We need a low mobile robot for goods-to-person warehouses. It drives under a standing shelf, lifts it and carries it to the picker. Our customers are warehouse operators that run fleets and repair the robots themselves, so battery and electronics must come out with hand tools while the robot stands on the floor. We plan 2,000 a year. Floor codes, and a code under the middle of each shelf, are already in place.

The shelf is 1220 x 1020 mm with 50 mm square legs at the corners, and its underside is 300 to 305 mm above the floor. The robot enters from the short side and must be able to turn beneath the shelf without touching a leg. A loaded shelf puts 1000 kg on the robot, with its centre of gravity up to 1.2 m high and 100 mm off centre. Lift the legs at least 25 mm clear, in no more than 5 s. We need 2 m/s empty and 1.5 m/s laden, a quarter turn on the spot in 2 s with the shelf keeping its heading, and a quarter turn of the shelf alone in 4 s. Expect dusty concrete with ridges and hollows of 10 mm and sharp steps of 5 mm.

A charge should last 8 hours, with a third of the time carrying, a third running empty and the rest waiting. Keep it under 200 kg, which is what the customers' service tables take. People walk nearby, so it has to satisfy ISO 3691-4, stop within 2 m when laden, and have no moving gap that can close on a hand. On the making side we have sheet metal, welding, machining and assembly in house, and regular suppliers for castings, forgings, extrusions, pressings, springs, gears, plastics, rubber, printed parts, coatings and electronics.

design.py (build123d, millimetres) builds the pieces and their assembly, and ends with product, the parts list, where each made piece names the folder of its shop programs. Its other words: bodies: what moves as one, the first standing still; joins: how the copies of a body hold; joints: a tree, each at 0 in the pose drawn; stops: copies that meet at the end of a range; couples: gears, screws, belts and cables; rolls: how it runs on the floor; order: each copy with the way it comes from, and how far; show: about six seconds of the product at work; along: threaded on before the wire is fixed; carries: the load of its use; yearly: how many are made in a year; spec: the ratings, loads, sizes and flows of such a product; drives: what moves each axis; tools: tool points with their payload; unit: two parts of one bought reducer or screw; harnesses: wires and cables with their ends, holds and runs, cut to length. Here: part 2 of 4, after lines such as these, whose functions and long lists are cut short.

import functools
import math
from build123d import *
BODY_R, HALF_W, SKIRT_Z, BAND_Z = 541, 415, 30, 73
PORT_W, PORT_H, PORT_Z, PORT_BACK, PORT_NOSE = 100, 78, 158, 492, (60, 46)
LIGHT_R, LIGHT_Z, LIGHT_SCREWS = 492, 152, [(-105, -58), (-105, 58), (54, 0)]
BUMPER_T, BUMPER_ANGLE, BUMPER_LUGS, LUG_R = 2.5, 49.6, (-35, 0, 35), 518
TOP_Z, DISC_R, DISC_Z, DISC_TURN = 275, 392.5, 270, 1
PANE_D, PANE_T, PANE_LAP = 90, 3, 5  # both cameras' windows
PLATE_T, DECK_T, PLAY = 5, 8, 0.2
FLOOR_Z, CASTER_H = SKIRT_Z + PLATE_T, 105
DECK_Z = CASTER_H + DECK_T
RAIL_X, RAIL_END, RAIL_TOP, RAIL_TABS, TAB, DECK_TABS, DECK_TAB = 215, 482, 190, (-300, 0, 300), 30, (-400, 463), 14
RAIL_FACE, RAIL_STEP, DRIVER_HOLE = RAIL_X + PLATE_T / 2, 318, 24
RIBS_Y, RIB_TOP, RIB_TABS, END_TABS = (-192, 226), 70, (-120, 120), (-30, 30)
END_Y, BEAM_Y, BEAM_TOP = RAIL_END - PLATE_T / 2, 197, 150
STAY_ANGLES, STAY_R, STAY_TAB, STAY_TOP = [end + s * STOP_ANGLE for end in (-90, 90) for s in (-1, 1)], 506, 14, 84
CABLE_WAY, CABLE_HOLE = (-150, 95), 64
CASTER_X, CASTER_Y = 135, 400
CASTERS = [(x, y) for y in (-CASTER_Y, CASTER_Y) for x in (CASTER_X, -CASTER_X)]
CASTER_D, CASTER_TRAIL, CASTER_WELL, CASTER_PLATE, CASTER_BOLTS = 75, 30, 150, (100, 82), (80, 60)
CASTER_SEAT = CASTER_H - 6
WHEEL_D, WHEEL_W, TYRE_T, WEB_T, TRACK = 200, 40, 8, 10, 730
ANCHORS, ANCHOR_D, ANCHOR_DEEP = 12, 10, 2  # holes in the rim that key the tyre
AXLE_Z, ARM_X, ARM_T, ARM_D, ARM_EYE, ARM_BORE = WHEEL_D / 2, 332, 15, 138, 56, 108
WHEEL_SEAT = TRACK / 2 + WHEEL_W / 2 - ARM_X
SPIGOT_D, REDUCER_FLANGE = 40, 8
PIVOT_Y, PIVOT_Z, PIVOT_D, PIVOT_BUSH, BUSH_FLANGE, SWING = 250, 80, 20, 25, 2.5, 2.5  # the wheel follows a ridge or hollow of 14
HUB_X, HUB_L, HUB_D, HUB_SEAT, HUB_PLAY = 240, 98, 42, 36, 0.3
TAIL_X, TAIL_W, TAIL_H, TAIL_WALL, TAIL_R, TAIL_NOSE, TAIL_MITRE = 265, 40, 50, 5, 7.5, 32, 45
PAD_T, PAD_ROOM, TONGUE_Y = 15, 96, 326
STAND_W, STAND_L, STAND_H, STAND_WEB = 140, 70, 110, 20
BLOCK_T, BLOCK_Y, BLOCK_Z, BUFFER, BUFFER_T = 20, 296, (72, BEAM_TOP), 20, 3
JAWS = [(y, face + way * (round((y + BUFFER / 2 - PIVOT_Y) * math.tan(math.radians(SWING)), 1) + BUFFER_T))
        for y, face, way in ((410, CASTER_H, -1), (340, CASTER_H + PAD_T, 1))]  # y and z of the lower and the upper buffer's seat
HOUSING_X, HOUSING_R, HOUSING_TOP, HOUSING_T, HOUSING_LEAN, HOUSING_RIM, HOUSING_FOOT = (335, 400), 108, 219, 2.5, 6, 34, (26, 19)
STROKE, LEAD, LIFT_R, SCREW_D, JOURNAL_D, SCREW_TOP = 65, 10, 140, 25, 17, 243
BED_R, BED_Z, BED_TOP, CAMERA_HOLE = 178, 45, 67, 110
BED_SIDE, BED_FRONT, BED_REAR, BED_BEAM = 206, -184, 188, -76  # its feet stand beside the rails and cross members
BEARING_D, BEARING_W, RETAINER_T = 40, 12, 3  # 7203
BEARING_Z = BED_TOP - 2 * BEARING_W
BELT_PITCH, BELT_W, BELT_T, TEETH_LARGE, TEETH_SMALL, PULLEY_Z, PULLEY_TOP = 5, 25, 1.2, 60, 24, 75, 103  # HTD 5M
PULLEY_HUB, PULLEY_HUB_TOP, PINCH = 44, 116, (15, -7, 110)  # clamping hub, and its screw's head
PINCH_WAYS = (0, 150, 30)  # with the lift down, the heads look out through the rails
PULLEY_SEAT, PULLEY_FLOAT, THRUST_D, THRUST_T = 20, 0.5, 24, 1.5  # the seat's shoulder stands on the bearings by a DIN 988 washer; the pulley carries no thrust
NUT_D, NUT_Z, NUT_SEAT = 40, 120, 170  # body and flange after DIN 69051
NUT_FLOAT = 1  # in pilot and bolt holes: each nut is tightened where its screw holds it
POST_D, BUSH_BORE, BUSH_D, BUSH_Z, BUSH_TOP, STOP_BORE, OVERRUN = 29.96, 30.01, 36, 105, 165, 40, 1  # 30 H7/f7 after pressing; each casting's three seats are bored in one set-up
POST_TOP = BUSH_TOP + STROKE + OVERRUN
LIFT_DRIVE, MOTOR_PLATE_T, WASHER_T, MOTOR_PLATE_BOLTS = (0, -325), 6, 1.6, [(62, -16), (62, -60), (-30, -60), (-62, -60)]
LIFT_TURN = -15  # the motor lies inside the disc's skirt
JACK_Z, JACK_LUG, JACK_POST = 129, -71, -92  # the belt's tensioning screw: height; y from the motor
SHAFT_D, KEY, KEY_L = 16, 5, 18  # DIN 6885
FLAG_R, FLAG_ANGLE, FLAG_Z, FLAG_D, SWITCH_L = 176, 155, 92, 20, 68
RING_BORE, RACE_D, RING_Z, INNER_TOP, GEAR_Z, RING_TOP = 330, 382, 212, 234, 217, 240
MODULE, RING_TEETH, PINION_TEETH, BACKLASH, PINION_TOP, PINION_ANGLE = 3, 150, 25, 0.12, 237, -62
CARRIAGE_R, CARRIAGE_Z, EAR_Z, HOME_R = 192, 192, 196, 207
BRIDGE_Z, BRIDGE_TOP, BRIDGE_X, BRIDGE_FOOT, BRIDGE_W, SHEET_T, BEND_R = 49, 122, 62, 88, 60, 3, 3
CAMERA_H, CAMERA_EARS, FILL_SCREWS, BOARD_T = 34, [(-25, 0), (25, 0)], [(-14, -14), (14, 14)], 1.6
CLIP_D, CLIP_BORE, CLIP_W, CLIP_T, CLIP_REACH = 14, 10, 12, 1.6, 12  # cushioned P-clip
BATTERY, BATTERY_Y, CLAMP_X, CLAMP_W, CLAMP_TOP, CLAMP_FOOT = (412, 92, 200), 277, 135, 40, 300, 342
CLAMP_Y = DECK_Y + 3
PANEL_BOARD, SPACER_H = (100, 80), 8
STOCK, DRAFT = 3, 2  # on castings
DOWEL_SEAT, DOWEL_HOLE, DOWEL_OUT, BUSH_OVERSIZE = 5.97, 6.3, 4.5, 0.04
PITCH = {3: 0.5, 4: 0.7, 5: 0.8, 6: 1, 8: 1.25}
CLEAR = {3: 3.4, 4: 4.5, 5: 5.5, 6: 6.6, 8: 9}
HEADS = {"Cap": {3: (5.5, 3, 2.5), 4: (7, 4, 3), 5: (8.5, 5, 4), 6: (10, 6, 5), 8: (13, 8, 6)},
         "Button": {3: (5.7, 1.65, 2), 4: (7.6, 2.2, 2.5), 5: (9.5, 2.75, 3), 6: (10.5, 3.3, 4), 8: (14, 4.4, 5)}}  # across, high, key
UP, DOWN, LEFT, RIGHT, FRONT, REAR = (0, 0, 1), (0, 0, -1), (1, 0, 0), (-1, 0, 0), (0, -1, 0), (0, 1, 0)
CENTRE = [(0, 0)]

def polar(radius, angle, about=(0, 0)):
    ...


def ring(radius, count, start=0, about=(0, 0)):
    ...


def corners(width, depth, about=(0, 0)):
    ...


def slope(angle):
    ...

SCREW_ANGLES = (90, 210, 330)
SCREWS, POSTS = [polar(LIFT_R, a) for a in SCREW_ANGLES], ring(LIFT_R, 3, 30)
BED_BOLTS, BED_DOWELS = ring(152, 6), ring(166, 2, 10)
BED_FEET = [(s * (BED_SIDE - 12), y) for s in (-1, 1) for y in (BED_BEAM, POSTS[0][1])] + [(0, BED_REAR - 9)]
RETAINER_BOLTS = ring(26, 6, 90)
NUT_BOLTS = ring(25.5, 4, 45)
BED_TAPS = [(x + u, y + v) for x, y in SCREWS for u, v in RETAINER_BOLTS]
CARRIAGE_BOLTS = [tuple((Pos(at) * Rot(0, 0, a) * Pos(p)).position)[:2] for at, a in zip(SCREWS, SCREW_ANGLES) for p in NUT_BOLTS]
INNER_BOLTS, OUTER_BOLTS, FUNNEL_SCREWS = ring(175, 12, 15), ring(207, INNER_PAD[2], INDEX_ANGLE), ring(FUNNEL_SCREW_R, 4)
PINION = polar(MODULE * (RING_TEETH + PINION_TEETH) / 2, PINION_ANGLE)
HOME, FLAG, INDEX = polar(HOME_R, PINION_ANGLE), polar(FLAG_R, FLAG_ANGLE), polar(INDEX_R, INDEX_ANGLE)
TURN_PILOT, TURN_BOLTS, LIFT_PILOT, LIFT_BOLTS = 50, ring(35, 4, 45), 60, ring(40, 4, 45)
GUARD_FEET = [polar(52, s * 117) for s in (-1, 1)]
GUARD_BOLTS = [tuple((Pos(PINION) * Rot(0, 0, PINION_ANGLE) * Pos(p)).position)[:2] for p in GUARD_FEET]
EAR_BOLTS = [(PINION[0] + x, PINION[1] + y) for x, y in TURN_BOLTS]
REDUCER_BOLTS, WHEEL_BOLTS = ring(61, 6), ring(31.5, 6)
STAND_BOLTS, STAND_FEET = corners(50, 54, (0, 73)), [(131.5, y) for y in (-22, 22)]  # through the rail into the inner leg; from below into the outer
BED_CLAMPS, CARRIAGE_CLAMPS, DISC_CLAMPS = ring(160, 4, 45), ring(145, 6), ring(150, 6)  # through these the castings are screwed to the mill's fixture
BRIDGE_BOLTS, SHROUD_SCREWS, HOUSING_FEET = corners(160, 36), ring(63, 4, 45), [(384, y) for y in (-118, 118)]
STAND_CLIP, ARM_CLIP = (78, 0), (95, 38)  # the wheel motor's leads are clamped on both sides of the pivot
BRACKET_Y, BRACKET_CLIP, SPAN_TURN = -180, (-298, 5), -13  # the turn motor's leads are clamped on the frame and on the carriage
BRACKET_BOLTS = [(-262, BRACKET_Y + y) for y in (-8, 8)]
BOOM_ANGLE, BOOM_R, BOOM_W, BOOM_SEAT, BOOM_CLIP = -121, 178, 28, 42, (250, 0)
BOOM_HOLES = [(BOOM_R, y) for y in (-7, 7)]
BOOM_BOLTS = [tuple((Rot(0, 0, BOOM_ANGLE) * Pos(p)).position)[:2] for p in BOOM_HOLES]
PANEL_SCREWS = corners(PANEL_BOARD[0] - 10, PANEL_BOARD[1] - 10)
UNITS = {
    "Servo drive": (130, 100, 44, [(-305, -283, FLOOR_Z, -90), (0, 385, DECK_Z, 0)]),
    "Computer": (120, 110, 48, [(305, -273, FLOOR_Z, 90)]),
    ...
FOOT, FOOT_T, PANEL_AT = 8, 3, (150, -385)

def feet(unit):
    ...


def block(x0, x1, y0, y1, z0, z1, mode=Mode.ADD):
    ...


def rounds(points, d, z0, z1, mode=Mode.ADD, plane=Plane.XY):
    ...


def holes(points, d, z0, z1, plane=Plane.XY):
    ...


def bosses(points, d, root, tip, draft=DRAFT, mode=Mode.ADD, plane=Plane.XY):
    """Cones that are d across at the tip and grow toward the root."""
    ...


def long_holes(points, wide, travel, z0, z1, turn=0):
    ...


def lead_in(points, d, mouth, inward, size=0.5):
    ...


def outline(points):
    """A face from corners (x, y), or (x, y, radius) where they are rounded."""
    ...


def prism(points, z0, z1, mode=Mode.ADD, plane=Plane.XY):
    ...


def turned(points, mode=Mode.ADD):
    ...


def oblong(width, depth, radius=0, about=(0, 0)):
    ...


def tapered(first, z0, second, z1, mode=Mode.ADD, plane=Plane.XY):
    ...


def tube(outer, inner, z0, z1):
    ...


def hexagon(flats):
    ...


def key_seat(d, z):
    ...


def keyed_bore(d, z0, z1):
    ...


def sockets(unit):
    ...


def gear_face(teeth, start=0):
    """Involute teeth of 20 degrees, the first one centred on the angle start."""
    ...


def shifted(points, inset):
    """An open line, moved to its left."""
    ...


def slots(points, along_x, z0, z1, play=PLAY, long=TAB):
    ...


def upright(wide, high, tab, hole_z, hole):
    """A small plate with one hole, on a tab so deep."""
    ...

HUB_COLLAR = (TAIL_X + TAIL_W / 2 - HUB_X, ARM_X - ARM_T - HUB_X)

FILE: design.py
def make_pivot_hub():
    with BuildPart() as hub:
        tube(HUB_SEAT, PIVOT_BUSH, 0, HUB_L)
        chamfer(hub.edges().filter_by(GeomType.CIRCLE), 0.5)
        tube(HUB_D, PIVOT_BUSH, *HUB_COLLAR)
    return hub.part


def make_rocker_tail():
    """x points from the pivot to the rear, z to the robot's middle."""
    reach = CASTER_Y - PIVOT_Y
    with BuildPart() as tail:
        for inset, mode in ((0, Mode.ADD), (TAIL_WALL, Mode.SUBTRACT)):
            prism(oblong(TAIL_H - 2 * inset, TAIL_W - 2 * inset, TAIL_R - inset), -TAIL_NOSE, reach + TAIL_W, mode, Plane.YZ)
        split(bisect_by=Plane((reach, 0, 0), z_dir=(-1, 0, slope(TAIL_MITRE))))
        holes(CENTRE, HUB_SEAT + PLAY, -TAIL_W / 2, TAIL_W / 2)
    return tail.part


def make_tail_cap():
    with BuildPart() as cap:
        prism(oblong(52, TAIL_H - 4, 4), 0, PLATE_T)
    return cap.part


def make_caster_pad():
    """It lies on the tail, 5 inside its edges for the weld; the tongue at its front plays between the buffers."""
    inner, outer, fore, aft = CASTER_X - CASTER_PLATE[0] / 2, TAIL_X + TAIL_W / 2 - 5, CASTER_Y - CASTER_PLATE[1] / 2, CASTER_Y + CASTER_PLATE[1] / 2
    mitre, tongue = TAIL_X + CASTER_Y - 7, RAIL_FACE + 3.5
    with BuildPart() as plate:
        prism([(inner, fore, 8), (tongue, fore, 8), (tongue, TONGUE_Y, 2), (outer, TONGUE_Y, 6), (outer, mitre - outer), (mitre - aft, aft), (inner, aft, 8)], 0, PAD_T)
        holes(corners(*CASTER_BOLTS, (CASTER_X, CASTER_Y)), 8, 0, PAD_T)
    return plate.part


def stand_section():
    """A yoke: x runs outward from the rail, y up from the base plate."""
    inner = HUB_X - BUSH_FLANGE - HUB_PLAY - RAIL_FACE
    outer, under = inner + HUB_L + 2 * (BUSH_FLANGE + HUB_PLAY), STAND_H - STAND_WEB
    return [(0, 6), (6, 0), (inner, 0), (inner, under, 4), (outer, under, 4), (outer, 0), (STAND_W, 0), (STAND_W, STAND_H, 6), (0, STAND_H, 2)]


def make_pivot_stand():
    with BuildPart() as stand:
        prism(stand_section(), -STAND_L / 2, STAND_L / 2, plane=Plane.XZ)
        holes([(0, PIVOT_Z - FLOOR_Z)], PIVOT_D, 0, STAND_W, Plane.YZ)
        for points, plane in ((STAND_BOLTS, Plane.YZ), (STAND_FEET, Plane.XY)):
            holes(points, 8, 0, 17, plane)
            holes(points, 6.8, 0, 21, plane)
        holes([STAND_CLIP], 4, STAND_H - 10, STAND_H)
        holes([STAND_CLIP], 3.3, STAND_H - 13, STAND_H)
    return stand.part


def blind_tap(d, mouth, inward, depth):
    """A tapped hole on the axis, with its drilled run-out and point."""
    core, drilled = round(d - PITCH[d], 1) / 2, depth + 4
    turned([(r, mouth + inward * z) for r, z in ((0, 0), (d / 2, 0), (d / 2, depth), (core, depth), (core, drilled), (0, drilled + 0.6 * core))], Mode.SUBTRACT)


PIN_TAP, POST_TAP = 12, 16
PIN_R, PIN_END, PIN_HEAD = PIVOT_D / 2 - 0.015, STAND_W - 0.2, 26  # the head locates the wheel unit in the rail
PIN_PROFILE = [(PIN_HEAD / 2, -4), (PIN_HEAD / 2, 0), (PIN_R, 0), (PIN_R, PIN_END - 1), (PIN_R - 1, PIN_END)]


def make_pivot_pin():
    with BuildPart() as pin:
        turned([(0, -4), *PIN_PROFILE, (0, PIN_END)])
        blind_tap(5, PIN_END, -1, PIN_TAP)
    return pin.part


def make_limit_block():
    """x runs along the robot, y is the height; the short jaw stops the castor pad's tongue, the long one its underside."""
    (low, high), ((long, floor), (short, roof)), lip = BLOCK_Z, JAWS, BUFFER / 2 + 2
    with BuildPart() as stop:
        prism([(BLOCK_Y, low, 6), (long + lip, low), (long + lip, floor), (TONGUE_Y - 5, floor, 4), (TONGUE_Y - 5, roof, 4), (short + lip, roof), (short + lip, high), (BLOCK_Y, high)], 0, BLOCK_T)
    return stop.part


def make_buffer():
    with BuildPart() as buffer:
        prism(oblong(BUFFER, BUFFER, 2), 0, BUFFER_T)
    return buffer.part


def arch(inset):
    """The wheel housing from the side, or a line so far inside it."""
    r, top, lean = HOUSING_R - inset, HOUSING_TOP - inset, (HOUSING_TOP - FLOOR_Z) / 2 * slope(1)
    side = [(r + lean, FLOOR_Z), (r - lean, top, r - 3)]
    return side + [(-u, *rest) for u, *rest in side[::-1]]


def housing_body(inset=0):
    (inner, outer), high = HOUSING_X, HOUSING_TOP - FLOOR_Z
    with BuildPart() as body:
        prism(arch(inset), inner, outer, plane=Plane.YZ)
        prism([(inner + inset, FLOOR_Z), (outer, FLOOR_Z), (outer - high * slope(HOUSING_LEAN), HOUSING_TOP), (inner + inset + high * slope(1), HOUSING_TOP)], -150, 150, Mode.INTERSECT, Plane.XZ)
        for at in () if inset else HOUSING_FEET:
            tapered(oblong(*HOUSING_FOOT, 1, at), FLOOR_Z, oblong(*[size - 0.2 for size in HOUSING_FOOT], 1, at), FLOOR_Z + FOOT_T)
    return body.part


def make_wheel_housing():
    """It keeps what the tyre throws out of the electrics. Its open side leans in, to clear the disc's skirt."""
    with BuildPart() as housing:
        add(housing_body())
        add(housing_body(HOUSING_T), mode=Mode.SUBTRACT)
        prism(arch(HOUSING_RIM), *HOUSING_X, Mode.SUBTRACT, Plane.YZ)
        bosses(HOUSING_FEET, CLEAR[4], FLOOR_Z, FLOOR_Z + FOOT_T, mode=Mode.SUBTRACT)
    return housing.part


RIM_R, RIM_END, WEB_BEVEL = WHEEL_D / 2 - TYRE_T, -WHEEL_W, 10  # the bevel clears the disc's skirt


def hub_casting():
    with BuildPart() as casting:
        turned([(0, WEB_T + STOCK), (RIM_R + STOCK + 1, WEB_T + STOCK), (RIM_R + STOCK - 0.5, RIM_END - STOCK), (RIM_R - 7, RIM_END - STOCK), (RIM_R - 9, 2, 6), (46, 2), (43, -STOCK), (0, -STOCK)])
    return casting.part


def anchor_mouths():
    return [Plane((*at, RIM_END / 2), UP, (*at, 0)) for at in ring(RIM_R, ANCHORS, 180 / ANCHORS)]


def anchors(mode):
    r = ANCHOR_D / 2
    plug = revolve(Plane.XZ * outline([(0, 1), (r, 1), (r, -ANCHOR_DEEP), (0, -ANCHOR_DEEP - 0.6 * r)]), Axis.Z, mode=Mode.PRIVATE)
    with Locations(*anchor_mouths()):
        add(plug, mode=mode)


def make_wheel_hub():
    with BuildPart() as hub:
        add(hub_casting())
        turned([(0, RIM_END), (RIM_R, RIM_END), (RIM_R, WEB_T - WEB_BEVEL), (RIM_R - WEB_BEVEL, WEB_T), (0, WEB_T)], Mode.INTERSECT)
        holes(CENTRE, 100, -STOCK, 0)
        holes(CENTRE, SPIGOT_D, 0, WEB_T)
        lead_in(CENTRE, SPIGOT_D, 0, 1)
        holes(WHEEL_BOLTS, CLEAR[8], 0, WEB_T)
        anchors(Mode.SUBTRACT)
    return hub.part


def make_tyre():
    with BuildPart() as tyre:
        with BuildSketch(Plane.XZ):
            with BuildLine():
                shoulder = WHEEL_D / 2 - 1.5
                ThreePointArc((shoulder, RIM_END), (WHEEL_D / 2, RIM_END / 2), (shoulder, 0))
                Polyline((shoulder, 0), (RIM_R, 0), (RIM_R, RIM_END), (shoulder, RIM_END))
            make_face()
        revolve(axis=Axis.Z)
        anchors(Mode.ADD)
    return tyre.part


# Lift

POST_SEAT, LOCK_NUT_ROOM, STOP_T, CLAMP_HEADS = POST_D - 0.04, 34, 6, (12, FLOOR_Z + 5)


def bed_rib(start, finish, wide, end=None):
    """A rib that is so wide at half height; one that ends in a foot narrows toward it."""
    way, lean = Vector(finish) - Vector(start), ((BED_TOP - FLOOR_Z) / 2 + STOCK) * slope(DRAFT)

    def plan(grow):
        side = [(lean - grow, wide / 2 + grow), (way.length - lean + grow, (end or wide) / 2 + grow)]
        return side + [(u, -v) for u, v in side[::-1]]
    tapered(plan(lean), FLOOR_Z - STOCK, plan(-lean), BED_TOP + STOCK, plane=Plane(Vector(start), way, UP))


def bed_casting(stock=0):
    """Ribs tie the screws' and posts' bosses together and carry their load out to the frame."""
    x, y = POSTS[0]
    with BuildPart() as casting:
        turned([(CAMERA_HOLE / 2, FLOOR_Z - STOCK), (BED_R, FLOOR_Z - STOCK), (BED_R - 0.5, BED_Z, 2), (CAMERA_HOLE / 2 + 0.5, BED_Z, 2)])
        bosses(SCREWS, 64, BED_Z - 1, BED_TOP + STOCK)
        bosses(POSTS, 48, BED_Z - 1, BED_TOP + STOCK)
        bosses(BRIDGE_BOLTS, 18, BED_Z - 1, BRIDGE_Z + STOCK)
        bed_rib((-x, BED_BEAM), (x, BED_BEAM), 36)
        bed_rib((0, BED_BEAM), (0, BED_FRONT), 20)
        bed_rib(SCREWS[0], (0, BED_REAR + STOCK), 56, 20)
        for s in (-1, 1):
            bed_rib((s * x, BED_BEAM), (s * BED_SIDE, BED_BEAM), 44, 20)
            bed_rib((s * x, y), (s * BED_SIDE, y), 28, 20)
            bed_rib((s * x, y), (s * x, -y), 20)
            bed_rib((s * x, y), SCREWS[0], 28)
        roots = casting.edges().filter_by(Plane.XY).filter_by_position(Axis.Z, BED_Z - 0.01, BED_Z + 0.01)
        fillet([edge for edge in roots if edge.geom_type != GeomType.CIRCLE or edge.radius < CAMERA_HOLE / 2], 2.5)
        block(-250, 250, -250, 250, FLOOR_Z - stock, BED_TOP + stock, Mode.INTERSECT)
    return casting.part


def make_lift_bed():
    with BuildPart() as bed:
        add(bed_casting())
        block(-40, 40, BED_REAR, 200, FLOOR_Z, BED_TOP, Mode.SUBTRACT)  # where the gate was
        holes(BRIDGE_BOLTS, 22, BRIDGE_Z, BED_TOP)
        holes(SCREWS, BEARING_D, BEARING_Z, BED_TOP)
        for points, d in ((SCREWS, LOCK_NUT_ROOM), (POSTS, POST_SEAT), (BED_BOLTS, 8), (BED_DOWELS, DOWEL_SEAT), (BRIDGE_BOLTS, 4), (BED_CLAMPS, CLEAR[6])):
            holes(points, d, FLOOR_Z, BED_TOP)
        holes(BED_CLAMPS, *CLAMP_HEADS, FLOOR_Z)
        bosses(BED_CLAMPS, CLAMP_HEADS[0] - 10, CLAMP_HEADS[1], CLAMP_HEADS[1] + 3, 59, Mode.SUBTRACT)
        holes(BED_FEET, 8, FLOOR_Z, FLOOR_Z + 13)
        holes(BED_FEET, 6.8, FLOOR_Z, FLOOR_Z + 16)
        holes(BED_TAPS, 4, BED_TOP - 10, BED_TOP)
        holes(BED_TAPS, 3.3, BED_TOP - 13, BED_TOP)
        lead_in(SCREWS, BEARING_D, BED_TOP, -1)
        lead_in(POSTS, POST_SEAT, BED_TOP, -1)
    return bed.part


def make_bearing_retainer():
    with BuildPart() as retainer:
        tube(64, 34, 0, RETAINER_T)
        holes(RETAINER_BOLTS, CLEAR[4], 0, RETAINER_T)
    return retainer.part


def make_guide_post():
    with BuildPart() as post:
        rounds(CENTRE, POST_D, 0, POST_TOP - FLOOR_Z)
        chamfer(post.edges().filter_by(GeomType.CIRCLE), 1)
        blind_tap(8, 0, 1, POST_TAP)
        blind_tap(8, POST_TOP - FLOOR_Z, -1, POST_TAP)
    return post.part


SLEEVE_D, SLEEVE_WALL, SLEEVE_L = 38, 3.5, BUSH_Z - OVERRUN - BED_TOP


def make_stop_sleeve():
    with BuildPart() as sleeve:
        tube(SLEEVE_D, SLEEVE_D - 2 * SLEEVE_WALL, 0, SLEEVE_L)
    return sleeve.part


def make_stop_disc():
    with BuildPart() as disc:
        tube(STOP_BORE - 1.5, CLEAR[8], 0, STOP_T)
    return disc.part


def carriage_casting():
    def ear(grow):
        reach = math.hypot(*PINION) + 48 + grow
        return [(170, -62 - grow), (reach, -44 - grow, 40), (reach, 44 + grow, 40), (170, 62 + grow)]
    top, web = RING_Z + STOCK, RING_Z - 8
    with BuildPart() as casting:
        turned([(86, top), (86.5, web, 2), (163, web, 4), (164, CARRIAGE_Z - STOCK), (CARRIAGE_R - 1, CARRIAGE_Z - STOCK), (CARRIAGE_R, top)])
        tapered(ear(1), top, ear(0), EAR_Z - STOCK, plane=Plane.XY.rotated((0, 0, PINION_ANGLE)))
        bosses(SCREWS, 64, web + 1, NUT_SEAT - STOCK)
        bosses(POSTS, 48, web + 1, BUSH_Z - STOCK, 1.2)
        for k in range(6):  # necks from the bosses to the rim
            wide = 56 if k % 2 else 34
            tapered(oblong(26, wide + 2, 0, (LIFT_R + 15, 0)), web + 1, oblong(26, wide, 0, (LIFT_R + 15, 0)), CARRIAGE_Z - STOCK, plane=Plane.XY.rotated((0, 0, 30 + 60 * k)))
        bosses(POSTS, 28.5, BUSH_Z - STOCK, top, 1.1, Mode.SUBTRACT)
    return casting.part


SCREW_ROOM, NUT_HEADS, EAR_HEADS = 28, 205, RING_Z - 6


def make_carriage():
    with BuildPart() as carriage:
        add(carriage_casting())
        turned(oblong(200, 4, 0, (RING_BORE / 2 - 0.05 + 100, RING_Z + 2)), Mode.SUBTRACT)
        block(-40, 40, CARRIAGE_R - STOCK, 200, CARRIAGE_Z - STOCK, RING_Z, Mode.SUBTRACT)  # where the gate was
        holes(SCREWS, 70, NUT_SEAT - STOCK, NUT_SEAT)
        holes(POSTS, 56, BUSH_Z - STOCK, BUSH_Z)
        holes([PINION], 84, EAR_Z - STOCK, EAR_Z)
        holes([HOME], 24, EAR_Z - STOCK, EAR_Z)
        holes([FLAG], 16, CARRIAGE_Z - STOCK, CARRIAGE_Z)
        holes([polar(BOOM_R, BOOM_ANGLE)], BOOM_SEAT, CARRIAGE_Z - STOCK, CARRIAGE_Z)
        for points, d, z in ((SCREWS, SCREW_ROOM, NUT_SEAT), (POSTS, BUSH_D, BUSH_Z), (POSTS, STOP_BORE, BUSH_TOP), (CARRIAGE_BOLTS, 6 + NUT_FLOAT, NUT_SEAT),
                             (CARRIAGE_BOLTS, 11, NUT_HEADS), (INNER_BOLTS, 8, NUT_SEAT), ([FLAG], 6, CARRIAGE_Z), ([PINION], TURN_PILOT, EAR_Z),
                             (EAR_BOLTS, CLEAR[5], EAR_Z), (EAR_BOLTS, 11, EAR_HEADS), ([HOME], 12, EAR_Z), (GUARD_BOLTS + BOOM_BOLTS, 4, CARRIAGE_Z), (CARRIAGE_CLAMPS, CLEAR[6], EAR_Z)):
            holes(points, d, z, RING_Z + STOCK)
        holes(SCREWS, NUT_D + NUT_FLOAT, NUT_SEAT, NUT_SEAT + 7)
        for points, d, z in ((SCREWS, NUT_D + NUT_FLOAT, NUT_SEAT), (POSTS, BUSH_D, BUSH_Z), ([PINION], TURN_PILOT, EAR_Z)):
            lead_in(points, d, z, 1)
    return carriage.part


FLAG_L, TOMMY_HOLE = CARRIAGE_Z - FLAG_Z, 4
FLAG_PROFILE = [(FLAG_D / 2, -FLAG_L - 5), (FLAG_D / 2, -FLAG_L + 5), (5, -FLAG_L + 5), (5, 0), (3, 0), (3, 11.2), (2.2, 12)]


def make_switch_flag():
    with BuildPart() as flag:
        turned([(0, -FLAG_L - 5), *FLAG_PROFILE, (0, 12)])
        turned([(2.3, 0), (4, 0), (4, 2), (2.3, 2)], Mode.SUBTRACT)
        holes([(0, -FLAG_L)], TOMMY_HOLE, -FLAG_D, FLAG_D, Plane.XZ)
    return flag.part


def make_motor_plate():
    with BuildPart() as plate:
        prism([(-75, -80, 6), (75, -80, 6), (75, 0, 6), (42, 44, 10), (-42, 44, 10), (-75, 0, 6)], 0, MOTOR_PLATE_T)
        holes(CENTRE, LIFT_PILOT + 0.3, 0, MOTOR_PLATE_T)
        holes(LIFT_BOLTS, CLEAR[6], 0, MOTOR_PLATE_T, Plane.XY.rotated((0, 0, LIFT_TURN)))
        long_holes(MOTOR_PLATE_BOLTS, CLEAR[6], 7.4, 0, MOTOR_PLATE_T, 90)  # the belt is tensioned in these
        slots([(0, JACK_LUG)], True, 0, MOTOR_PLATE_T)
    return plate.part


def make_tension_lug():
    with BuildPart() as lug:
        upright(36, JACK_Z + 9 - LIFT_FACE, MOTOR_PLATE_T - 1, JACK_Z - LIFT_FACE, 6)
    return lug.part


def make_pinion():
    with BuildPart() as pinion:
        extrude(gear_face(PINION_TEETH), PINION_TOP - GEAR_Z, dir=UP)
        keyed_bore(SHAFT_D, 0, PINION_TOP - GEAR_Z)
        lead_in(CENTRE, SHAFT_D, 0, 1)
    return pinion.part


GUARD_D, GUARD_H, GUARD_T = MODULE * (PINION_TEETH + 2) + 6, RING_TOP + 1.5 - RING_Z, 2  # inside, inside, wall


def guard_body():
    with BuildPart() as body:
        bosses(CENTRE, GUARD_D + 2 * GUARD_T, 0, GUARD_H + GUARD_T, 1)
        fillet(body.edges().sort_by(Axis.Z)[-1], 1 + GUARD_T)
        bosses(GUARD_FEET, 20, 0, FOOT_T)
    return body.part


def make_pinion_guard():
    """It keeps leads and fingers from the mesh; x points away from the slewing ring."""
    tips, brim = MODULE * (RING_TEETH / 2 + 1), RING_TOP + 1 - RING_Z
    with BuildPart() as swept:
        turned([(0, -1), (tips + 3.6, -1), (tips + 3, brim), (tips - 6, brim), (tips - 6.2, brim + 6), (0, brim + 6)])
    with BuildPart() as guard:
        add(guard_body())
        turned([(0, 0), (GUARD_D / 2 + GUARD_H * slope(1), 0), (GUARD_D / 2, GUARD_H, 1), (0, GUARD_H)], Mode.SUBTRACT)
        add(Pos(-math.hypot(*PINION), 0) * Rot(0, 0, 180) * swept.part, mode=Mode.SUBTRACT)
        bosses(CENTRE, 14, GUARD_H, GUARD_H + GUARD_T, mode=Mode.SUBTRACT)
        bosses(GUARD_FEET, CLEAR[4], 0, FOOT_T, mode=Mode.SUBTRACT)
    return guard.part


# Bent brackets. Each is a line along the middle of the sheet.

BRIDGE_LINE = [(s * x, z) for s in (-1, 1) for x, z in [(BRIDGE_X, BRIDGE_TOP - SHEET_T / 2), (BRIDGE_X, BRIDGE_Z + SHEET_T / 2), (BRIDGE_FOOT, BRIDGE_Z + SHEET_T / 2)][::s]]
BATTERY_TOP = FLOOR_Z + BATTERY[2]
CLAMP_LINE = [(CLAMP_TOP - 12, BATTERY_TOP + SHEET_T / 2), (CLAMP_Y, BATTERY_TOP + SHEET_T / 2), (CLAMP_Y, DECK_Z + SHEET_T / 2), (CLAMP_FOOT + 9, DECK_Z + SHEET_T / 2)]
BOOM_Z = 141
BRACKET_Z = BOOM_Z + 30  # near the middle of the stroke
BOOM_LINE = [(BOOM_R - 10, CARRIAGE_Z - SHEET_T / 2), (CARRIAGE_R + 8, CARRIAGE_Z - SHEET_T / 2), (CARRIAGE_R + 8, BOOM_Z), (BOOM_CLIP[0] + 18, BOOM_Z)]
BRACKET_LINE, BRACKET_W = [(-312, BRACKET_Z), (-280, BRACKET_Z), (-280, FLOOR_Z + SHEET_T / 2), (-252, FLOOR_Z + SHEET_T / 2)], 32
CAMERA_TURNS = (30, 0)  # the one that looks up, the one that looks down


def bent(line, wide):
    """A strip along the line in xz, with its bend radii."""
    turns = [(Vector(b) - Vector(a)).cross(Vector(c) - Vector(b)).Z for a, b, c in zip(line, line[1:], line[2:])]
    faces = []
    for side in (1, -1):
        first, *middle, last = shifted(line, side * SHEET_T / 2)
        faces += [first, *((*p, BEND_R + SHEET_T * (turn * side < 0)) for p, turn in zip(middle, turns)), last][::side]
    prism(faces, -wide / 2, wide / 2, plane=Plane.XZ)


def camera_taps():
    return [polar(x, turn) for turn in CAMERA_TURNS for x, _ in CAMERA_EARS]


def make_camera_bridge():
    with BuildPart() as bridge:
        bent(BRIDGE_LINE, BRIDGE_W)
        holes(BRIDGE_BOLTS, CLEAR[4], BRIDGE_Z, BRIDGE_Z + SHEET_T)
        holes(camera_taps(), 3, BRIDGE_TOP - SHEET_T, BRIDGE_TOP)
    return bridge.part


def make_battery_clamp():
    with BuildPart() as clamp:
        bent(CLAMP_LINE, CLAMP_W)
        holes([(CLAMP_TOP, 0), (CLAMP_FOOT, 0)], 7, DECK_Z, BATTERY_TOP + SHEET_T)
    return clamp.part


def make_cable_bracket():
    with BuildPart() as bracket:
        bent(BRACKET_LINE, BRACKET_W)
        holes([(x, y - BRACKET_Y) for x, y in BRACKET_BOLTS], CLEAR[4], FLOOR_Z, FLOOR_Z + SHEET_T)
        holes([BRACKET_CLIP], 4, BRACKET_Z - SHEET_T, BRACKET_Z + SHEET_T)
    return bracket.part


def make_cable_boom():
    """It rides on the carriage and clamps the turn motor's leads, so that they don't flex at their plugs."""
    with BuildPart() as boom:
        bent(BOOM_LINE, BOOM_W)
        holes(BOOM_HOLES, CLEAR[4], CARRIAGE_Z - SHEET_T, CARRIAGE_Z)
        holes([BOOM_CLIP], 4, BOOM_Z - SHEET_T, BOOM_Z + SHEET_T)
    return boom.part


# Circuit boards

def make_panel_board():
    with BuildPart() as board:
        prism(oblong(*PANEL_BOARD, 3), 0, BOARD_T)
        holes(PANEL_SCREWS, 3.2, 0, BOARD_T)
    return board.part


def make_corner_board():
    with BuildPart() as board:
        half = [(64, 46, 3), (10, 65, 3), (-135, 65, 2), (-135, 49, 2), (4, 49, 3), (36, 30, 3)]
        prism(half + [(x, -y, r) for x, y, r in half[::-1]], 0, BOARD_T)
        holes(LIGHT_SCREWS, 3.2, 0, BOARD_T)
    return board.part


def make_fill_light_board():
    with BuildPart() as board:
        tube(80, 22, 0, BOARD_T)
        holes(FILL_SCREWS, 3.2, 0, BOARD_T)
    return board.part


# Bought parts

def make_screw(kind, d, length):
    across, high, key = HEADS[kind][d]
    with BuildPart() as screw:
        head = [(across / 2, 0.9 * high), (0.45 * across, high)] if kind == "Cap" else [(across / 2, 0.15 * high), (0.42 * across, 0.55 * high), (0.62 * key, high)]
        turned([(0, -length), (0.4 * d, -length), (d / 2, 0.1 * d - length), (d / 2, 0), (across / 2, 0), *head, (0, high)])
        prism(hexagon(key), 0.45 * high, high, Mode.SUBTRACT)
    return screw.part


def make_tapping_screw():
    with BuildPart() as screw:
        turned([(0, -9.5), (0.3, -9.5), (1.45, -7.2), (1.45, 0), (2.75, 0), (2.75, 1.4), (1.8, 2.4), (0, 2.4)])
    return screw.part


def make_ring(outer, inner, high):
    """Washers, spacers, plain bushes and inserts."""
    with BuildPart() as plain:
        tube(outer, inner, 0, high)
    return plain.part


def make_nut(d, flats, high):
    with BuildPart() as nut:
        prism(hexagon(flats), 0, high)
        holes(CENTRE, d, 0, high)
    return nut.part


def make_dowel():
    with BuildPart() as dowel:
        rounds(CENTRE, 6, 0, 14)
        chamfer(dowel.edges().filter_by(GeomType.CIRCLE), 0.6)
    return dowel.part


def make_key():
    with BuildPart() as key:
        prism(oblong(KEY, KEY_L, 2.4), 0, KEY, plane=Plane.YZ)
    return key.part


def make_pivot_bush():
    with BuildPart() as bush:
        bore, seat = PIVOT_D / 2 + 0.02, (PIVOT_BUSH + BUSH_OVERSIZE) / 2
        turned([(bore, BUSH_FLANGE), (15, BUSH_FLANGE), (15, 0), (seat, 0), (seat, BUSH_FLANGE - 25), (bore, BUSH_FLANGE - 25)])
    return bush.part


def make_caster_plate():
    with BuildPart() as plate:
        prism(oblong(*CASTER_PLATE, 8), CASTER_SEAT, CASTER_H)
        rounds(CENTRE, 70, CASTER_H - 14, CASTER_SEAT)
        rounds(CENTRE, 20, CASTER_H - 22, CASTER_H - 14)
        rounds(CENTRE, 30, CASTER_H - 25, CASTER_H - 22)
        holes(corners(*CASTER_BOLTS), CLEAR[8], CASTER_SEAT, CASTER_H)
    return plate.part


def make_caster_fork():
    axle = [(CASTER_TRAIL, CASTER_D / 2)]
    with BuildPart() as fork:
        turned([(10.05, CASTER_H - 14.05), (34, CASTER_H - 14.05), (34, 77), (0, 77), (0, 79.5), (15.5, 79.5), (15.5, CASTER_H - 21.95), (10.05, CASTER_H - 21.95)])
        prism([(-28, 77), (CASTER_TRAIL - 12, 22, 8), (CASTER_TRAIL + 16, 22, 8), (32, 77)], -6, 6, plane=Plane.YZ)
        rounds(axle, 12, -31, 31, plane=Plane.YZ)
        for s in (-1, 1):
            rounds(axle, 20, s * 28.2, s * 31, plane=Plane.YZ)
    return fork.part


def make_caster_wheel():
    """Its tread is crowned, so that it swivels easily under load."""
    shoulder = CASTER_D / 2 - 2.5
    with BuildPart() as wheel:
        with BuildSketch(Plane.XZ):
            with BuildLine():
                ThreePointArc((shoulder, 7), (CASTER_D / 2, 18.5), (shoulder, 30))
                Polyline((shoulder, 30), (26, 30), (24, 28), (6.03, 28), (6.03, 6.2), (12, 6.2), (12, 7), (shoulder, 7))
            make_face()
        revolve(axis=Axis.Z)
    return wheel.part

def servo_body(frame, z0, z1, plane=Plane.XY):
    """A square servo motor from its flange at z0: stator, a waist, and the cap over encoder and brake."""
    way = 1 if z1 > z0 else -1
    prism(oblong(frame, frame, 8), z0, z0 + way * 10, plane=plane)
    prism(oblong(frame - 3, frame - 3, 14), z0, z1, plane=plane)
    prism(oblong(frame, frame, 13), z0 + way * 12, z1 - way * 32, plane=plane)
    prism(oblong(frame, frame, 13), z1 - way * 30, z1, plane=plane)


def make_wheel_reducer():
    with BuildPart() as reducer:
        nose = WHEEL_SEAT - 12.5
        turned([(0, -24), (ARM_BORE / 2 - 1, -24), (ARM_BORE / 2 - 0.02, -23), (ARM_BORE / 2 - 0.02, 0), (68, 0), (68, REDUCER_FLANGE), (50, REDUCER_FLANGE),
                (50, nose, 3), (30.05, nose), (30.05, 20), (0, 20)])
        holes(REDUCER_BOLTS, CLEAR[6], 0, REDUCER_FLANGE)
    return reducer.part


def make_wheel_motor():
    with BuildPart() as motor:
        servo_body(80, -24, -166)
        sockets("Wheel motor")
    return motor.part


def make_wheel_flange():
    with BuildPart() as flange:
        pilot = SPIGOT_D / 2 - 0.02
        turned([(0, 20.05), (30, 20.05), (30, WHEEL_SEAT - 12), (40, WHEEL_SEAT - 12), (40, WHEEL_SEAT), (pilot, WHEEL_SEAT), (pilot, WHEEL_SEAT + 6), (pilot - 1, WHEEL_SEAT + 7), (0, WHEEL_SEAT + 7)])
        holes(WHEEL_BOLTS, 8, WHEEL_SEAT - 12, WHEEL_SEAT)
    return flange.part


LIFT_FACE = DECK_Z + MOTOR_PLATE_T
PULLEY_KEY_Z, PINION_KEY_Z = (PULLEY_Z + PULLEY_TOP) / 2, (GEAR_Z + PINION_TOP) / 2


def make_lift_reducer():
    with BuildPart() as reducer:
        turned([(12.55, 20), (12.55, -4), (LIFT_PILOT / 2, -4), (LIFT_PILOT / 2, 0), (39, 0), (39, 34), (0, 34), (0, 20)])
        prism(oblong(80, 80, 8), 0, 14)
        prism(oblong(84, 82, 8), 32, 114)
        holes(CENTRE, 25.1, -4, 20)
        holes(LIFT_BOLTS, 6, 0, 13)
    return reducer.part


def make_lift_motor():
    with BuildPart() as motor:
        servo_body(80, -42, -210, Plane((0, 0, 73), REAR, LEFT))
        sockets("Lift motor")
    return motor.part


def make_lift_shaft():
    with BuildPart() as shaft:
        rounds(CENTRE, 25, PULLEY_TOP, LIFT_FACE + 19.95)
        rounds(CENTRE, SHAFT_D - 0.02, PULLEY_Z + 1, PULLEY_TOP)
        chamfer(shaft.edges().sort_by(Axis.Z)[0], 0.5)
        key_seat(SHAFT_D, PULLEY_KEY_Z)
        holes(CENTRE, 5, PULLEY_Z, PULLEY_Z + 14)
    return shaft.part


def make_turn_reducer():
    with BuildPart() as reducer:
        turned([(11.05, -20), (11.05, 5), (TURN_PILOT / 2 - 0.02, 5), (TURN_PILOT / 2 - 0.02, 0), (41, 0), (41, -12), (29, -12), (29, -28), (0, -28), (0, -20)])
        prism(oblong(64, 62, 6), -88, -27)
        holes(TURN_BOLTS, 5, -12, 0)
    return reducer.part


def make_turn_motor():
    with BuildPart() as motor:
        servo_body(60, -32, -185, Plane((0, 0, -58), REAR, LEFT))
        sockets("Turn motor")
    return motor.part


def make_turn_shaft():
    with BuildPart() as shaft:
        rounds(CENTRE, 22, EAR_Z - 19.95, GEAR_Z)
        rounds(CENTRE, SHAFT_D - 0.02, GEAR_Z, PINION_TOP - 0.5)
        chamfer(shaft.edges().sort_by(Axis.Z)[-1], 0.4)
        key_seat(SHAFT_D, PINION_KEY_Z)
        holes(CENTRE, 5, PINION_TOP - 14, PINION_TOP)
    return shaft.part


def make_ball_screw():
    with BuildPart() as screw:
        r, end, seat, shoulder = JOURNAL_D / 2, FLOOR_Z + 1.5, PULLEY_SEAT / 2, BED_TOP + THRUST_T
        turned([(0, end), (r - 0.6, end), (r, end + 0.6), (r, shoulder), (seat, shoulder), (seat, PULLEY_HUB_TOP),
                (SCREW_D / 2, PULLEY_HUB_TOP), (SCREW_D / 2, SCREW_TOP - 1), (SCREW_D / 2 - 1, SCREW_TOP), (0, SCREW_TOP)])
    return screw.part


def make_ball_nut():
    with BuildPart() as nut:
        bore, r = SCREW_D / 2 + 0.03, NUT_D / 2 - 0.02
        turned([(bore, NUT_Z), (r, NUT_Z), (r, NUT_SEAT - 12), (31, NUT_SEAT - 12), (31, NUT_SEAT), (r, NUT_SEAT), (r, NUT_SEAT + 5), (r - 1, NUT_SEAT + 6), (bore, NUT_SEAT + 6)])
        block(-24, 24, -40, 40, NUT_Z, NUT_SEAT + 6, Mode.INTERSECT)
        holes(NUT_BOLTS, 6, NUT_SEAT - 12, NUT_SEAT)
    return nut.part


def make_bearing_inner():
    with BuildPart() as race:
        turned([(JOURNAL_D / 2, 0), (13, 0), (13, 3), (15.5, 6), (13, 9), (13, BEARING_W), (JOURNAL_D / 2, BEARING_W)])
    return race.part


def make_bearing_outer():
    with BuildPart() as race:
        turned([(BEARING_D / 2, 0), (16, 0), (16, 0.5), (13.05, 0.5), (13.05, 3), (15.55, 6), (13.05, 9), (13.05, 11.5), (16, 11.5), (16, BEARING_W), (BEARING_D / 2, BEARING_W)])
    return race.part


def make_lock_nut():
    with BuildPart() as nut:
        turned([(JOURNAL_D / 2, -5), (14, -5), (14, -1), (12, 0), (JOURNAL_D / 2, 0)])
        with PolarLocations(14, 4):
            Box(4, 4, 12, mode=Mode.SUBTRACT)
    return nut.part


def pulley_r(teeth):
    return teeth * BELT_PITCH / (2 * math.pi) - 0.57


def pulley_rim(teeth, z0, z1):
    rounds(CENTRE, 2 * pulley_r(teeth), z0, z1)
    holes(ring(pulley_r(teeth) - 0.6, teeth), 3.2, z0, z1)


def make_screw_pulley():
    """It turns freely on its seat until all three nuts are screwed to the carriage; then its slit hub is clamped."""
    x, y, z = PINCH
    with BuildPart() as pulley:
        pulley_rim(TEETH_LARGE, PULLEY_Z, PULLEY_TOP)
        rounds(CENTRE, 100, PULLEY_Z, PULLEY_Z + 1)
        rounds(CENTRE, 28, BED_TOP + THRUST_T + PULLEY_FLOAT, PULLEY_Z)
        turned([(0, PULLEY_TOP), (0, PULLEY_TOP - 10), (38, PULLEY_TOP - 10), (39, PULLEY_TOP)], Mode.SUBTRACT)
        rounds(CENTRE, PULLEY_HUB, PULLEY_TOP - 10, PULLEY_HUB_TOP)
        holes(CENTRE, PULLEY_SEAT + 0.02, BED_TOP, PULLEY_HUB_TOP)
        block(0, PULLEY_HUB, -0.75, 0.75, PULLEY_TOP + 1, PULLEY_HUB_TOP, Mode.SUBTRACT)
        block(-4, PULLEY_HUB / 2, -PULLEY_HUB / 2, PULLEY_HUB / 2, PULLEY_TOP, PULLEY_TOP + 1, Mode.SUBTRACT)
        for d, start, finish in ((9, -y, PULLEY_HUB / 2), (CLEAR[5], 0, -y), (5, -PULLEY_HUB / 2, 0)):
            holes([(x, z)], d, start, finish, Plane.XZ)
    return pulley.part


def make_motor_pulley():
    with BuildPart() as pulley:
        pulley_rim(TEETH_SMALL, PULLEY_Z, PULLEY_TOP)
        for z in (PULLEY_Z, PULLEY_TOP - 1):
            rounds(CENTRE, 43, z, z + 1)
        keyed_bore(SHAFT_D, PULLEY_Z, PULLEY_TOP)
    return pulley.part


def make_belt():
    """It lies round all four pulleys; the teeth stand on its free spans."""
    wheels = [(Vector(LIFT_DRIVE), pulley_r(TEETH_SMALL)), *((Vector(SCREWS[k]), pulley_r(TEETH_LARGE)) for k in (2, 0, 1))]
    outs = [(b - a).normalized().rotate(Axis.Z, -math.degrees(math.acos((r - s) / (b - a).length))) for (a, r), (b, s) in zip(wheels, wheels[1:] + wheels[:1])]

    def loop(grow):
        edges = []
        for k, (at, r) in enumerate(wheels):
            to, s = wheels[(k + 1) % len(wheels)]
            edges += [Edge.make_three_point_arc(*[at + n * (r + grow) for n in (outs[k - 1], (outs[k - 1] + outs[k]).normalized(), outs[k])]),
                      Edge.make_line(at + outs[k] * (r + grow), to + outs[k] * (s + grow))]
        return edges
    with BuildPart() as belt:
        extrude(Face(Wire(loop(BELT_T)), [Wire(loop(0.02))]), BELT_W, dir=UP)
        for span, out in zip(loop(0.5)[1::2], outs):
            spots = [span.position_at(s / span.length) for s in range(20, int(span.length) - 18, BELT_PITCH)]
            extrude([(Plane(p, out, UP) * outline([(0, -1.6), (-2.5, -0.9), (-2.5, 0.9), (0, 1.6)])).face() for p in spots], BELT_W, dir=UP)
    return belt.part


def make_slewing_inner():
    with BuildPart() as race:
        r = RACE_D / 2 - 0.05
        turned([(RING_BORE / 2 + 0.5, RING_Z), (r, RING_Z), (r, 221), (r + 5, 226), (r, 231), (r, INNER_TOP), (RING_BORE / 2, INNER_TOP), (RING_BORE / 2, RING_Z + 0.5)])
        holes(INNER_BOLTS, CLEAR[8], RING_Z, INNER_TOP)
        holes(INNER_BOLTS, 14, INNER_TOP - 9, INNER_TOP)
    return race.part


def make_slewing_gear():
    with BuildPart() as gear:
        extrude(Pos(0, 0, GEAR_Z) * gear_face(RING_TEETH, PINION_ANGLE - DISC_TURN + 180 / RING_TEETH), RING_TOP - GEAR_Z, dir=UP)
        r = RACE_D / 2
        turned([(0, GEAR_Z), (r, GEAR_Z), (r, 221), (r + 5, 226), (r, 231), (r, RING_TOP - 0.5), (r + 0.5, RING_TOP), (0, RING_TOP)], Mode.SUBTRACT)
        holes(OUTER_BOLTS, 8, RING_TOP - 16, RING_TOP)
        holes([polar(HOME_R, PINION_ANGLE - DISC_TURN)], 20, GEAR_Z, GEAR_Z + 6)  # home mark
    return gear.part


def make_switch():
    with BuildPart() as barrel:
        turned([(0, 0), (5.5, 0), (6, 0.5), (6, SWITCH_L - 6), (4, SWITCH_L - 6), (3, SWITCH_L), (0, SWITCH_L)])
    return barrel.part


def make_camera():
    with BuildPart() as camera:
        prism(oblong(38, 38, 3), 0, 26)
        prism(oblong(58, 10, 3), 0, FOOT_T)
        rounds(FILL_SCREWS, 6, 26, CAMERA_H)
        turned([(0, 26), (8, 26), (8, 38), (10, 38), (10, 44), (8, 44), (6, 42), (0, 43)])
        holes(CAMERA_EARS, CLEAR[3], 0, FOOT_T)
        holes(FILL_SCREWS, 3, CAMERA_H - 7, CAMERA_H)
        sockets("Camera")
    return camera.part


BATTERY_TAPS = [(x, CLAMP_TOP - BATTERY_Y) for x in (-CLAMP_X, CLAMP_X)]


def make_battery():
    long, wide, high = BATTERY
    with BuildPart() as battery:
        prism(oblong(long, wide, 5), 0, high)
        for x in (-62, 62):  # handles
            prism(oblong(100, 62, 8, (x, 0)), high - 32, high, Mode.SUBTRACT)
            prism(oblong(10, 6, 2.5, (0, high - 3)), x - 51, x + 51, plane=Plane.YZ)
        holes(BATTERY_TAPS, 6, high - 12, high)
        sockets("Battery")
    return battery.part


def boxed(unit, radius=4, fins=0):
    """A unit's case on its foot, with cooling fins on both long sides and its sockets."""
    long, wide, high, _ = UNITS[unit]
    prism(oblong(long, wide, radius), 0, high)
    prism(oblong(long + 4 * FOOT - 2, 0.5 * wide, 4), 0, FOOT_T)
    holes(feet(unit), CLEAR[4], 0, FOOT_T)
    if fins:
        with Locations((0, 0, high / 2 + FOOT_T)), GridLocations(8, wide, fins, 2):
            Box(4, 8, high, mode=Mode.SUBTRACT)
    sockets(unit)


STUDS = {"Contactor": [(0, -13), (0, 13)], "Fuse holder": [(-20, 0), (20, 0)]}
STUD_SEAT, ANTENNAS = 4, [(10, -44), (50, -44)]


def terminals(unit):
    """M5 studs for ring lugs."""
    seat = UNITS[unit][2] + STUD_SEAT
    rounds(STUDS[unit], 12, seat - STUD_SEAT, seat)
    rounds(STUDS[unit], 5, seat, seat + 10)


def make_servo_drive():
    with BuildPart() as drive:
        boxed("Servo drive", fins=16)
    return drive.part


def make_computer():
    high = UNITS["Computer"][2]
    with BuildPart() as computer:
        boxed("Computer", fins=13)
        rounds(ANTENNAS, 6.35, high, high + 6)  # SMA
    return computer.part


def make_antenna():
    with BuildPart() as antenna:
        turned([(0, 7), (3.175, 7), (3.175, 0), (5, 0), (5, 20), (4, 80, 3), (0, 80)])
    return antenna.part


def make_safety_controller():
    with BuildPart() as controller:
        boxed("Safety controller")
    return controller.part


def make_converter():
    with BuildPart() as converter:
        boxed("Converter", fins=10)
    return converter.part


def make_contactor():
    with BuildPart() as contactor:
        boxed("Contactor", 24)
        terminals("Contactor")
    return contactor.part


def make_fuse_holder():
    with BuildPart() as holder:
        boxed("Fuse holder")
        terminals("Fuse holder")
        prism(oblong(16, 12, 1), 20, 29)
    return holder.part


def make_inertial_sensor():
    with BuildPart() as sensor:
        boxed("Inertial sensor")
    return sensor.part


def make_scanner():
    high = UNITS["Scanner"][2]
    with BuildPart() as scanner:
        boxed("Scanner", 8)
        turned([(0, high), (26, high), (26, high + 5), (24, high + 6), (27, high + 23), (27, high + 27, 3), (0, high + 27)])
    return scanner.part


def make_charging_port():
    z = PORT_Z - DECK_Z
    with BuildPart() as port:
        boxed("Charging port")
        prism(oblong(*PORT_NOSE, 4, (0, z)), -40, -17, plane=Plane.XZ)
        for up in (-12, 12):
            prism(oblong(36, 8, 1, (-5, z + up)), -40, -28, Mode.SUBTRACT, Plane.XZ)
        holes([(22, z - 8), (22, z + 8)], 4, -40, -32, Plane.XZ)
    return port.part


def make_charging_contact():
    with BuildPart() as contact:
        prism(oblong(36, 8, 1), -8, 0, plane=Plane.XZ)
    return contact.part


def make_sounder():
    high = UNITS["Sounder"][2]
    with BuildPart() as sounder:
        boxed("Sounder", 24)
        holes(CENTRE + ring(8, 6) + ring(16, 12, -30)[:9], 4, high - 3, high)
    return sounder.part


def make_push_button():
    with BuildPart() as button:
        turned([(0, -26), (8, -26), (8, -20), (11, -20), (11, 0), (12.5, 0), (12.5, 1), (11.5, 2.2), (9, 2.2), (9, 1.2), (8.6, 1.2), (8.6, 2.6), (0, 3)])
        sockets("Push button")
    return button.part


def make_stop_body():
    with BuildPart() as body:
        turned([(0, -34), (10, -34), (10, -14), (11, -14), (11, 0), (15, 0), (15, 6), (8, 8), (8, 15), (0, 15)])
        block(-1.5, 1.5, 0, 12.6, -2, 0)  # it lies in the cup's notch, so that the head can be twisted free
        sockets("Stop body")
    return body.part


def make_stop_head():
    with BuildPart() as head:
        turned([(0, 15), (8, 15), (8, 12), (14, 12), (22, 17), (22, 24, 3), (12, 26.5, 30), (0, 27)])
    return head.part


def make_antistatic_strap():
    with BuildPart() as strap:
        prism([(-10, 0), (12, 0), (40, 2 - SKIRT_Z), (70, 2 - SKIRT_Z), (70, -SKIRT_Z), (39, -SKIRT_Z), (11, -2), (-10, -2)], -10, 10, plane=Plane.YZ)
        holes(CENTRE, CLEAR[5], -2, 0)
    return strap.part


def make_grommet():
    with BuildPart() as grommet:
        r, far = CABLE_HOLE / 2, PLATE_T + 2
        turned([(r - 3, -2, 1.5), (r + 2, -2, 1.5), (r + 2, 0), (r, 0), (r, PLATE_T), (r + 2, PLATE_T), (r + 2, far, 1.5), (r - 3, far, 1.5)])
    return grommet.part


def make_window():
    with BuildPart() as pane:
        rounds(CENTRE, PANE_D, 0, PANE_T)
        chamfer(pane.edges().filter_by(GeomType.CIRCLE), 0.3)
    return pane.part


def make_cable_clip():
    """The bundle lies along x, beside the screw."""
    loop, ends = [(-CLIP_REACH, CLIP_D / 2)], (-CLIP_W / 2, CLIP_W / 2)
    with BuildPart() as clip:
        prism([(ends[0], -CLIP_REACH), (ends[1], -CLIP_REACH), (ends[1], CLIP_W / 2, 4), (ends[0], CLIP_W / 2, 4)], 0, CLIP_T)
        rounds(loop, CLIP_D, *ends, plane=Plane.YZ)
        holes(loop, CLIP_BORE, *ends, Plane.YZ)
        holes(CENTRE, CLEAR[4], 0, CLIP_T)
    return clip.part


def make_terminal_boot():
    """It is stretched over the stud's foot, and covers stud, nut and lug; the wire leaves along x."""
    with BuildPart() as boot:
        turned([(0, -STUD_SEAT), (7.5, -STUD_SEAT), (7.5, 12.5, 3), (0, 12.5)])
        rounds([(0, 3)], 10.5, 0, 14, plane=Plane.YZ)
        turned([(0, -STUD_SEAT), (5.7, -STUD_SEAT), (5.7, 11, 1.5), (0, 11)], Mode.SUBTRACT)
        holes([(0, 3)], 8, 0, 14, Plane.YZ)
    return boot.part


MOUNT_H = 6


def make_tie_mount():
    """The bundle lies along x, and the tie passes under the saddle."""
    with BuildPart() as mount:
        prism(oblong(19, 19, 2), 0, 2)
        block(-5, 5, -3, 3, 2, MOUNT_H)
        block(-3, 3, -3, 3, 2, MOUNT_H - 2, Mode.SUBTRACT)
    return mount.part


# Where each copy stands, in the order of assembly

PLACES, BODIES, JOINS = {}, {"frame": []}, []
SIDES = {"left": 1, "right": -1}
FLIP = Rot(0, 180, 0)


def facing(origin, z, x=None):
    return Plane(origin=origin, x_dir=x, z_dir=z).location


def spread(points, z=0, place=Location(), flip=False):
    return [place * Pos(x, y, z) * (FLIP if flip else Location()) for x, y in points]


def way_of(place, way=UP):
    return [round(v, 5) for v in (place * Pos(way)).position - place.position]


def new(piece, *places, body="frame"):
    """Adds copies of a piece and gives their names."""
    known = PLACES.setdefault(piece, [])
    names = [f"{piece}-{len(known) + k + 1}" for k in range(len(places))]
    known += places
    BODIES.setdefault(body, []).extend(names)
    return names


def put(names, way=UP, travel=300):
    return {"put": names, "from": list(way), "travel": travel}


def joined(names, to, how):
    JOINS.extend([name, other, how] for name in names for other in ([to] if isinstance(to, str) else to))
    return names


def screws(size, places, body="frame"):
    """Every screw that goes into metal gets medium thread locker."""
    return put(new(size, *places, body=body), way_of(places[0]), float(size.rpartition("x")[2]) + 12)


def group(name, steps, way=UP, travel=300):
    return [{"group": name, "steps": steps}, put(["@" + name], way, travel)]


def caster_steps(k, body="frame"):
    at = CASTERS[k - 1]
    wheels = [facing((at[0], at[1] + CASTER_TRAIL, CASTER_D / 2), way) for way in (LEFT, RIGHT)]
    return [put(new("Caster plate", Pos(at), body=body) + new("Caster fork", Pos(at), body=f"fork {k}") + new("Caster wheel", *wheels, body=f"caster {k}"), DOWN, 120),
            screws("Cap screw M8x14", spread(corners(*CASTER_BOLTS, at), CASTER_SEAT, flip=True), body)]


def frame_steps():
    base = new("Base plate", Pos(0, 0, SKIRT_Z))
    rails = joined(new("Rail", *[facing((s * RAIL_X - PLATE_T / 2, 0, 0), LEFT, REAR) for s in (1, -1)]), base, "weld")  # MIG fillets, stitched
    steps = [{"put": base}, put(rails)]
    for piece, stations in (("Cross beam", (BEAM_Y,)), ("Cross rib", RIBS_Y), ("End plate", (-END_Y, END_Y))):
        steps.append(put(joined(new(piece, *[facing((0, y + PLATE_T / 2, 0), FRONT, LEFT) for y in stations]), base + rails, "weld")))
    steps.append(put(joined(new("Fascia stay", *[Rot(0, 0, angle) * facing((0, PLATE_T / 2, 0), FRONT, LEFT) for angle in STAY_ANGLES]), base, "weld")))
    buffers = []
    for rail, s in zip(rails, (1, -1)):
        x = s * (RAIL_FACE + BLOCK_T / 2)
        stop = joined(new("Limit block", facing((x - BLOCK_T / 2, 0, 0), LEFT, REAR)), rail, "weld")
        steps.append(put(stop, (s, 0, 0), 40))
        buffers += [put(joined(new("Buffer", facing((x, *jaw), way, LEFT)), stop, "glue"), (s, 0, 0), 30) for jaw, way in zip(JAWS, (UP, DOWN))]
    for k, piece in enumerate(("Front deck", "Rear deck"), 1):
        steps.append(put(joined(new(piece, Pos(0, 0, CASTER_H)), [*rails, f"End plate-{k}"], "weld")))
    steps.append(put(joined(new("Tension post", facing((0, LIFT_DRIVE[1] + JACK_POST + PLATE_T / 2, DECK_Z), FRONT, LEFT)), "Front deck-1", "weld"), UP, 30))
    steps += [*buffers, put(joined(new("Grommet", PLACES["Rail"][0] * Pos(CABLE_WAY)), rails[0], "snap"), LEFT, 20), *caster_steps(1), *caster_steps(2)]
    strap = Pos(0, CASTER_Y, SKIRT_Z)
    steps += [put(new("Antistatic strap", strap), DOWN, 30), screws("Button screw M5x8", spread(CENTRE, -2, strap, True))]
    for end, turn in (("front", 0), ("rear", 180)):
        place, lugs = Rot(0, 0, turn), [Rot(0, 0, turn + a) * Pos(0, -LUG_R, FLOOR_Z) for a in BUMPER_LUGS]
        band = new("Bumper band", place)
        steps += group(f"{end} bumper", [{"put": band}, put(joined(new("Bumper lug", *lugs), band, "weld"), UP, 60),
                                         put(joined(new("Touch edge", place), band, "glue"), way_of(place, FRONT), 40)], way_of(place, FRONT), 220)
        steps.append(screws("Button screw M5x10", [lug * Pos(0, 0, -PLATE_T) * FLIP for lug in lugs]))
    return steps


def lift_bed_steps():
    bed = new("Lift bed", Location())
    steps = [{"put": bed}, put(joined(new("Dowel", *spread(BED_DOWELS, FLOOR_Z - DOWEL_OUT)), bed, "press"), DOWN, 30),
             put(joined(new("Guide post", *spread(POSTS, FLOOR_Z)), bed, "press"), UP, 60), put(new("Stop sleeve", *spread(POSTS, BED_TOP)), UP, 200)]
    for k, at in enumerate(SCREWS, 1):
        place, body = Pos(at), f"screw {k}"
        for z in (BEARING_Z, BEARING_Z + BEARING_W):
            steps.append(put(new("Bearing outer", Pos(*at, z)) + new("Bearing inner", Pos(*at, z), body=body), UP, 40))
        steps += [put(new("Bearing retainer", Pos(*at, BED_TOP)), UP, 20), screws("Button screw M4x10", spread(RETAINER_BOLTS, BED_TOP + RETAINER_T, place))]
        steps += group(body, [{"put": new("Ball screw", place, body=body) + new("Ball nut", place * Rot(0, 0, SCREW_ANGLES[k - 1]), body="carriage")},
                              put(new("Screw pulley", place * Rot(0, 0, PINCH_WAYS[k - 1] + 90), body=body), DOWN, 90),
                              put(new("Thrust washer", Pos(*at, BED_TOP), body=body), DOWN, 40)], UP, 220)
        joined([f"Screw pulley-{k}"], f"Ball screw-{k}", "clamp")
        steps.append(put(new("Lock nut", Pos(*at, BEARING_Z), body=body), DOWN, 30))
    return group("lift bed", steps) + [screws("Button screw M8x16", spread(BED_BOLTS + BED_FEET + POSTS, SKIRT_Z, flip=True))]


def rocker_steps(s, body):
    out, back = (s, 0, 0), (-s, 0, 0)
    axis = facing((s * HUB_X, PIVOT_Y, PIVOT_Z), out)
    hub, tail = new("Pivot hub", axis, body=body), new("Rocker tail", facing((s * TAIL_X, PIVOT_Y, PIVOT_Z), back, REAR), body=body)
    arm = facing((s * (ARM_X - ARM_T / 2) + ARM_T / 2, 0, AXLE_Z), LEFT, REAR)
    cap = facing((s * TAIL_X, CASTER_Y, PIVOT_Z), (*polar(1, 90 - s * TAIL_MITRE), 0), (*polar(1, -s * TAIL_MITRE), 0))
    seat = Pos(0, 0, CASTER_H) if s > 0 else Pos(0, 0, CASTER_H + PAD_T) * FLIP
    return [{"put": tail}, put(joined(hub, tail, "weld"), out, 60), put(joined(new("Swing arm", arm, body=body), hub, "weld"), out, 40),  # MIG fillets all round, in a jig
            put(joined(new("Tail cap", cap, body=body), tail, "weld"), way_of(cap), 20), put(joined(new("Caster pad", seat, body=body), tail, "weld"), UP, 20),
            put(joined(new("Pivot bush", axis * Pos(0, 0, HUB_L), body=body), hub, "press"), out, 40), put(joined(new("Pivot bush", axis * FLIP, body=body), hub, "press"), back, 40)]
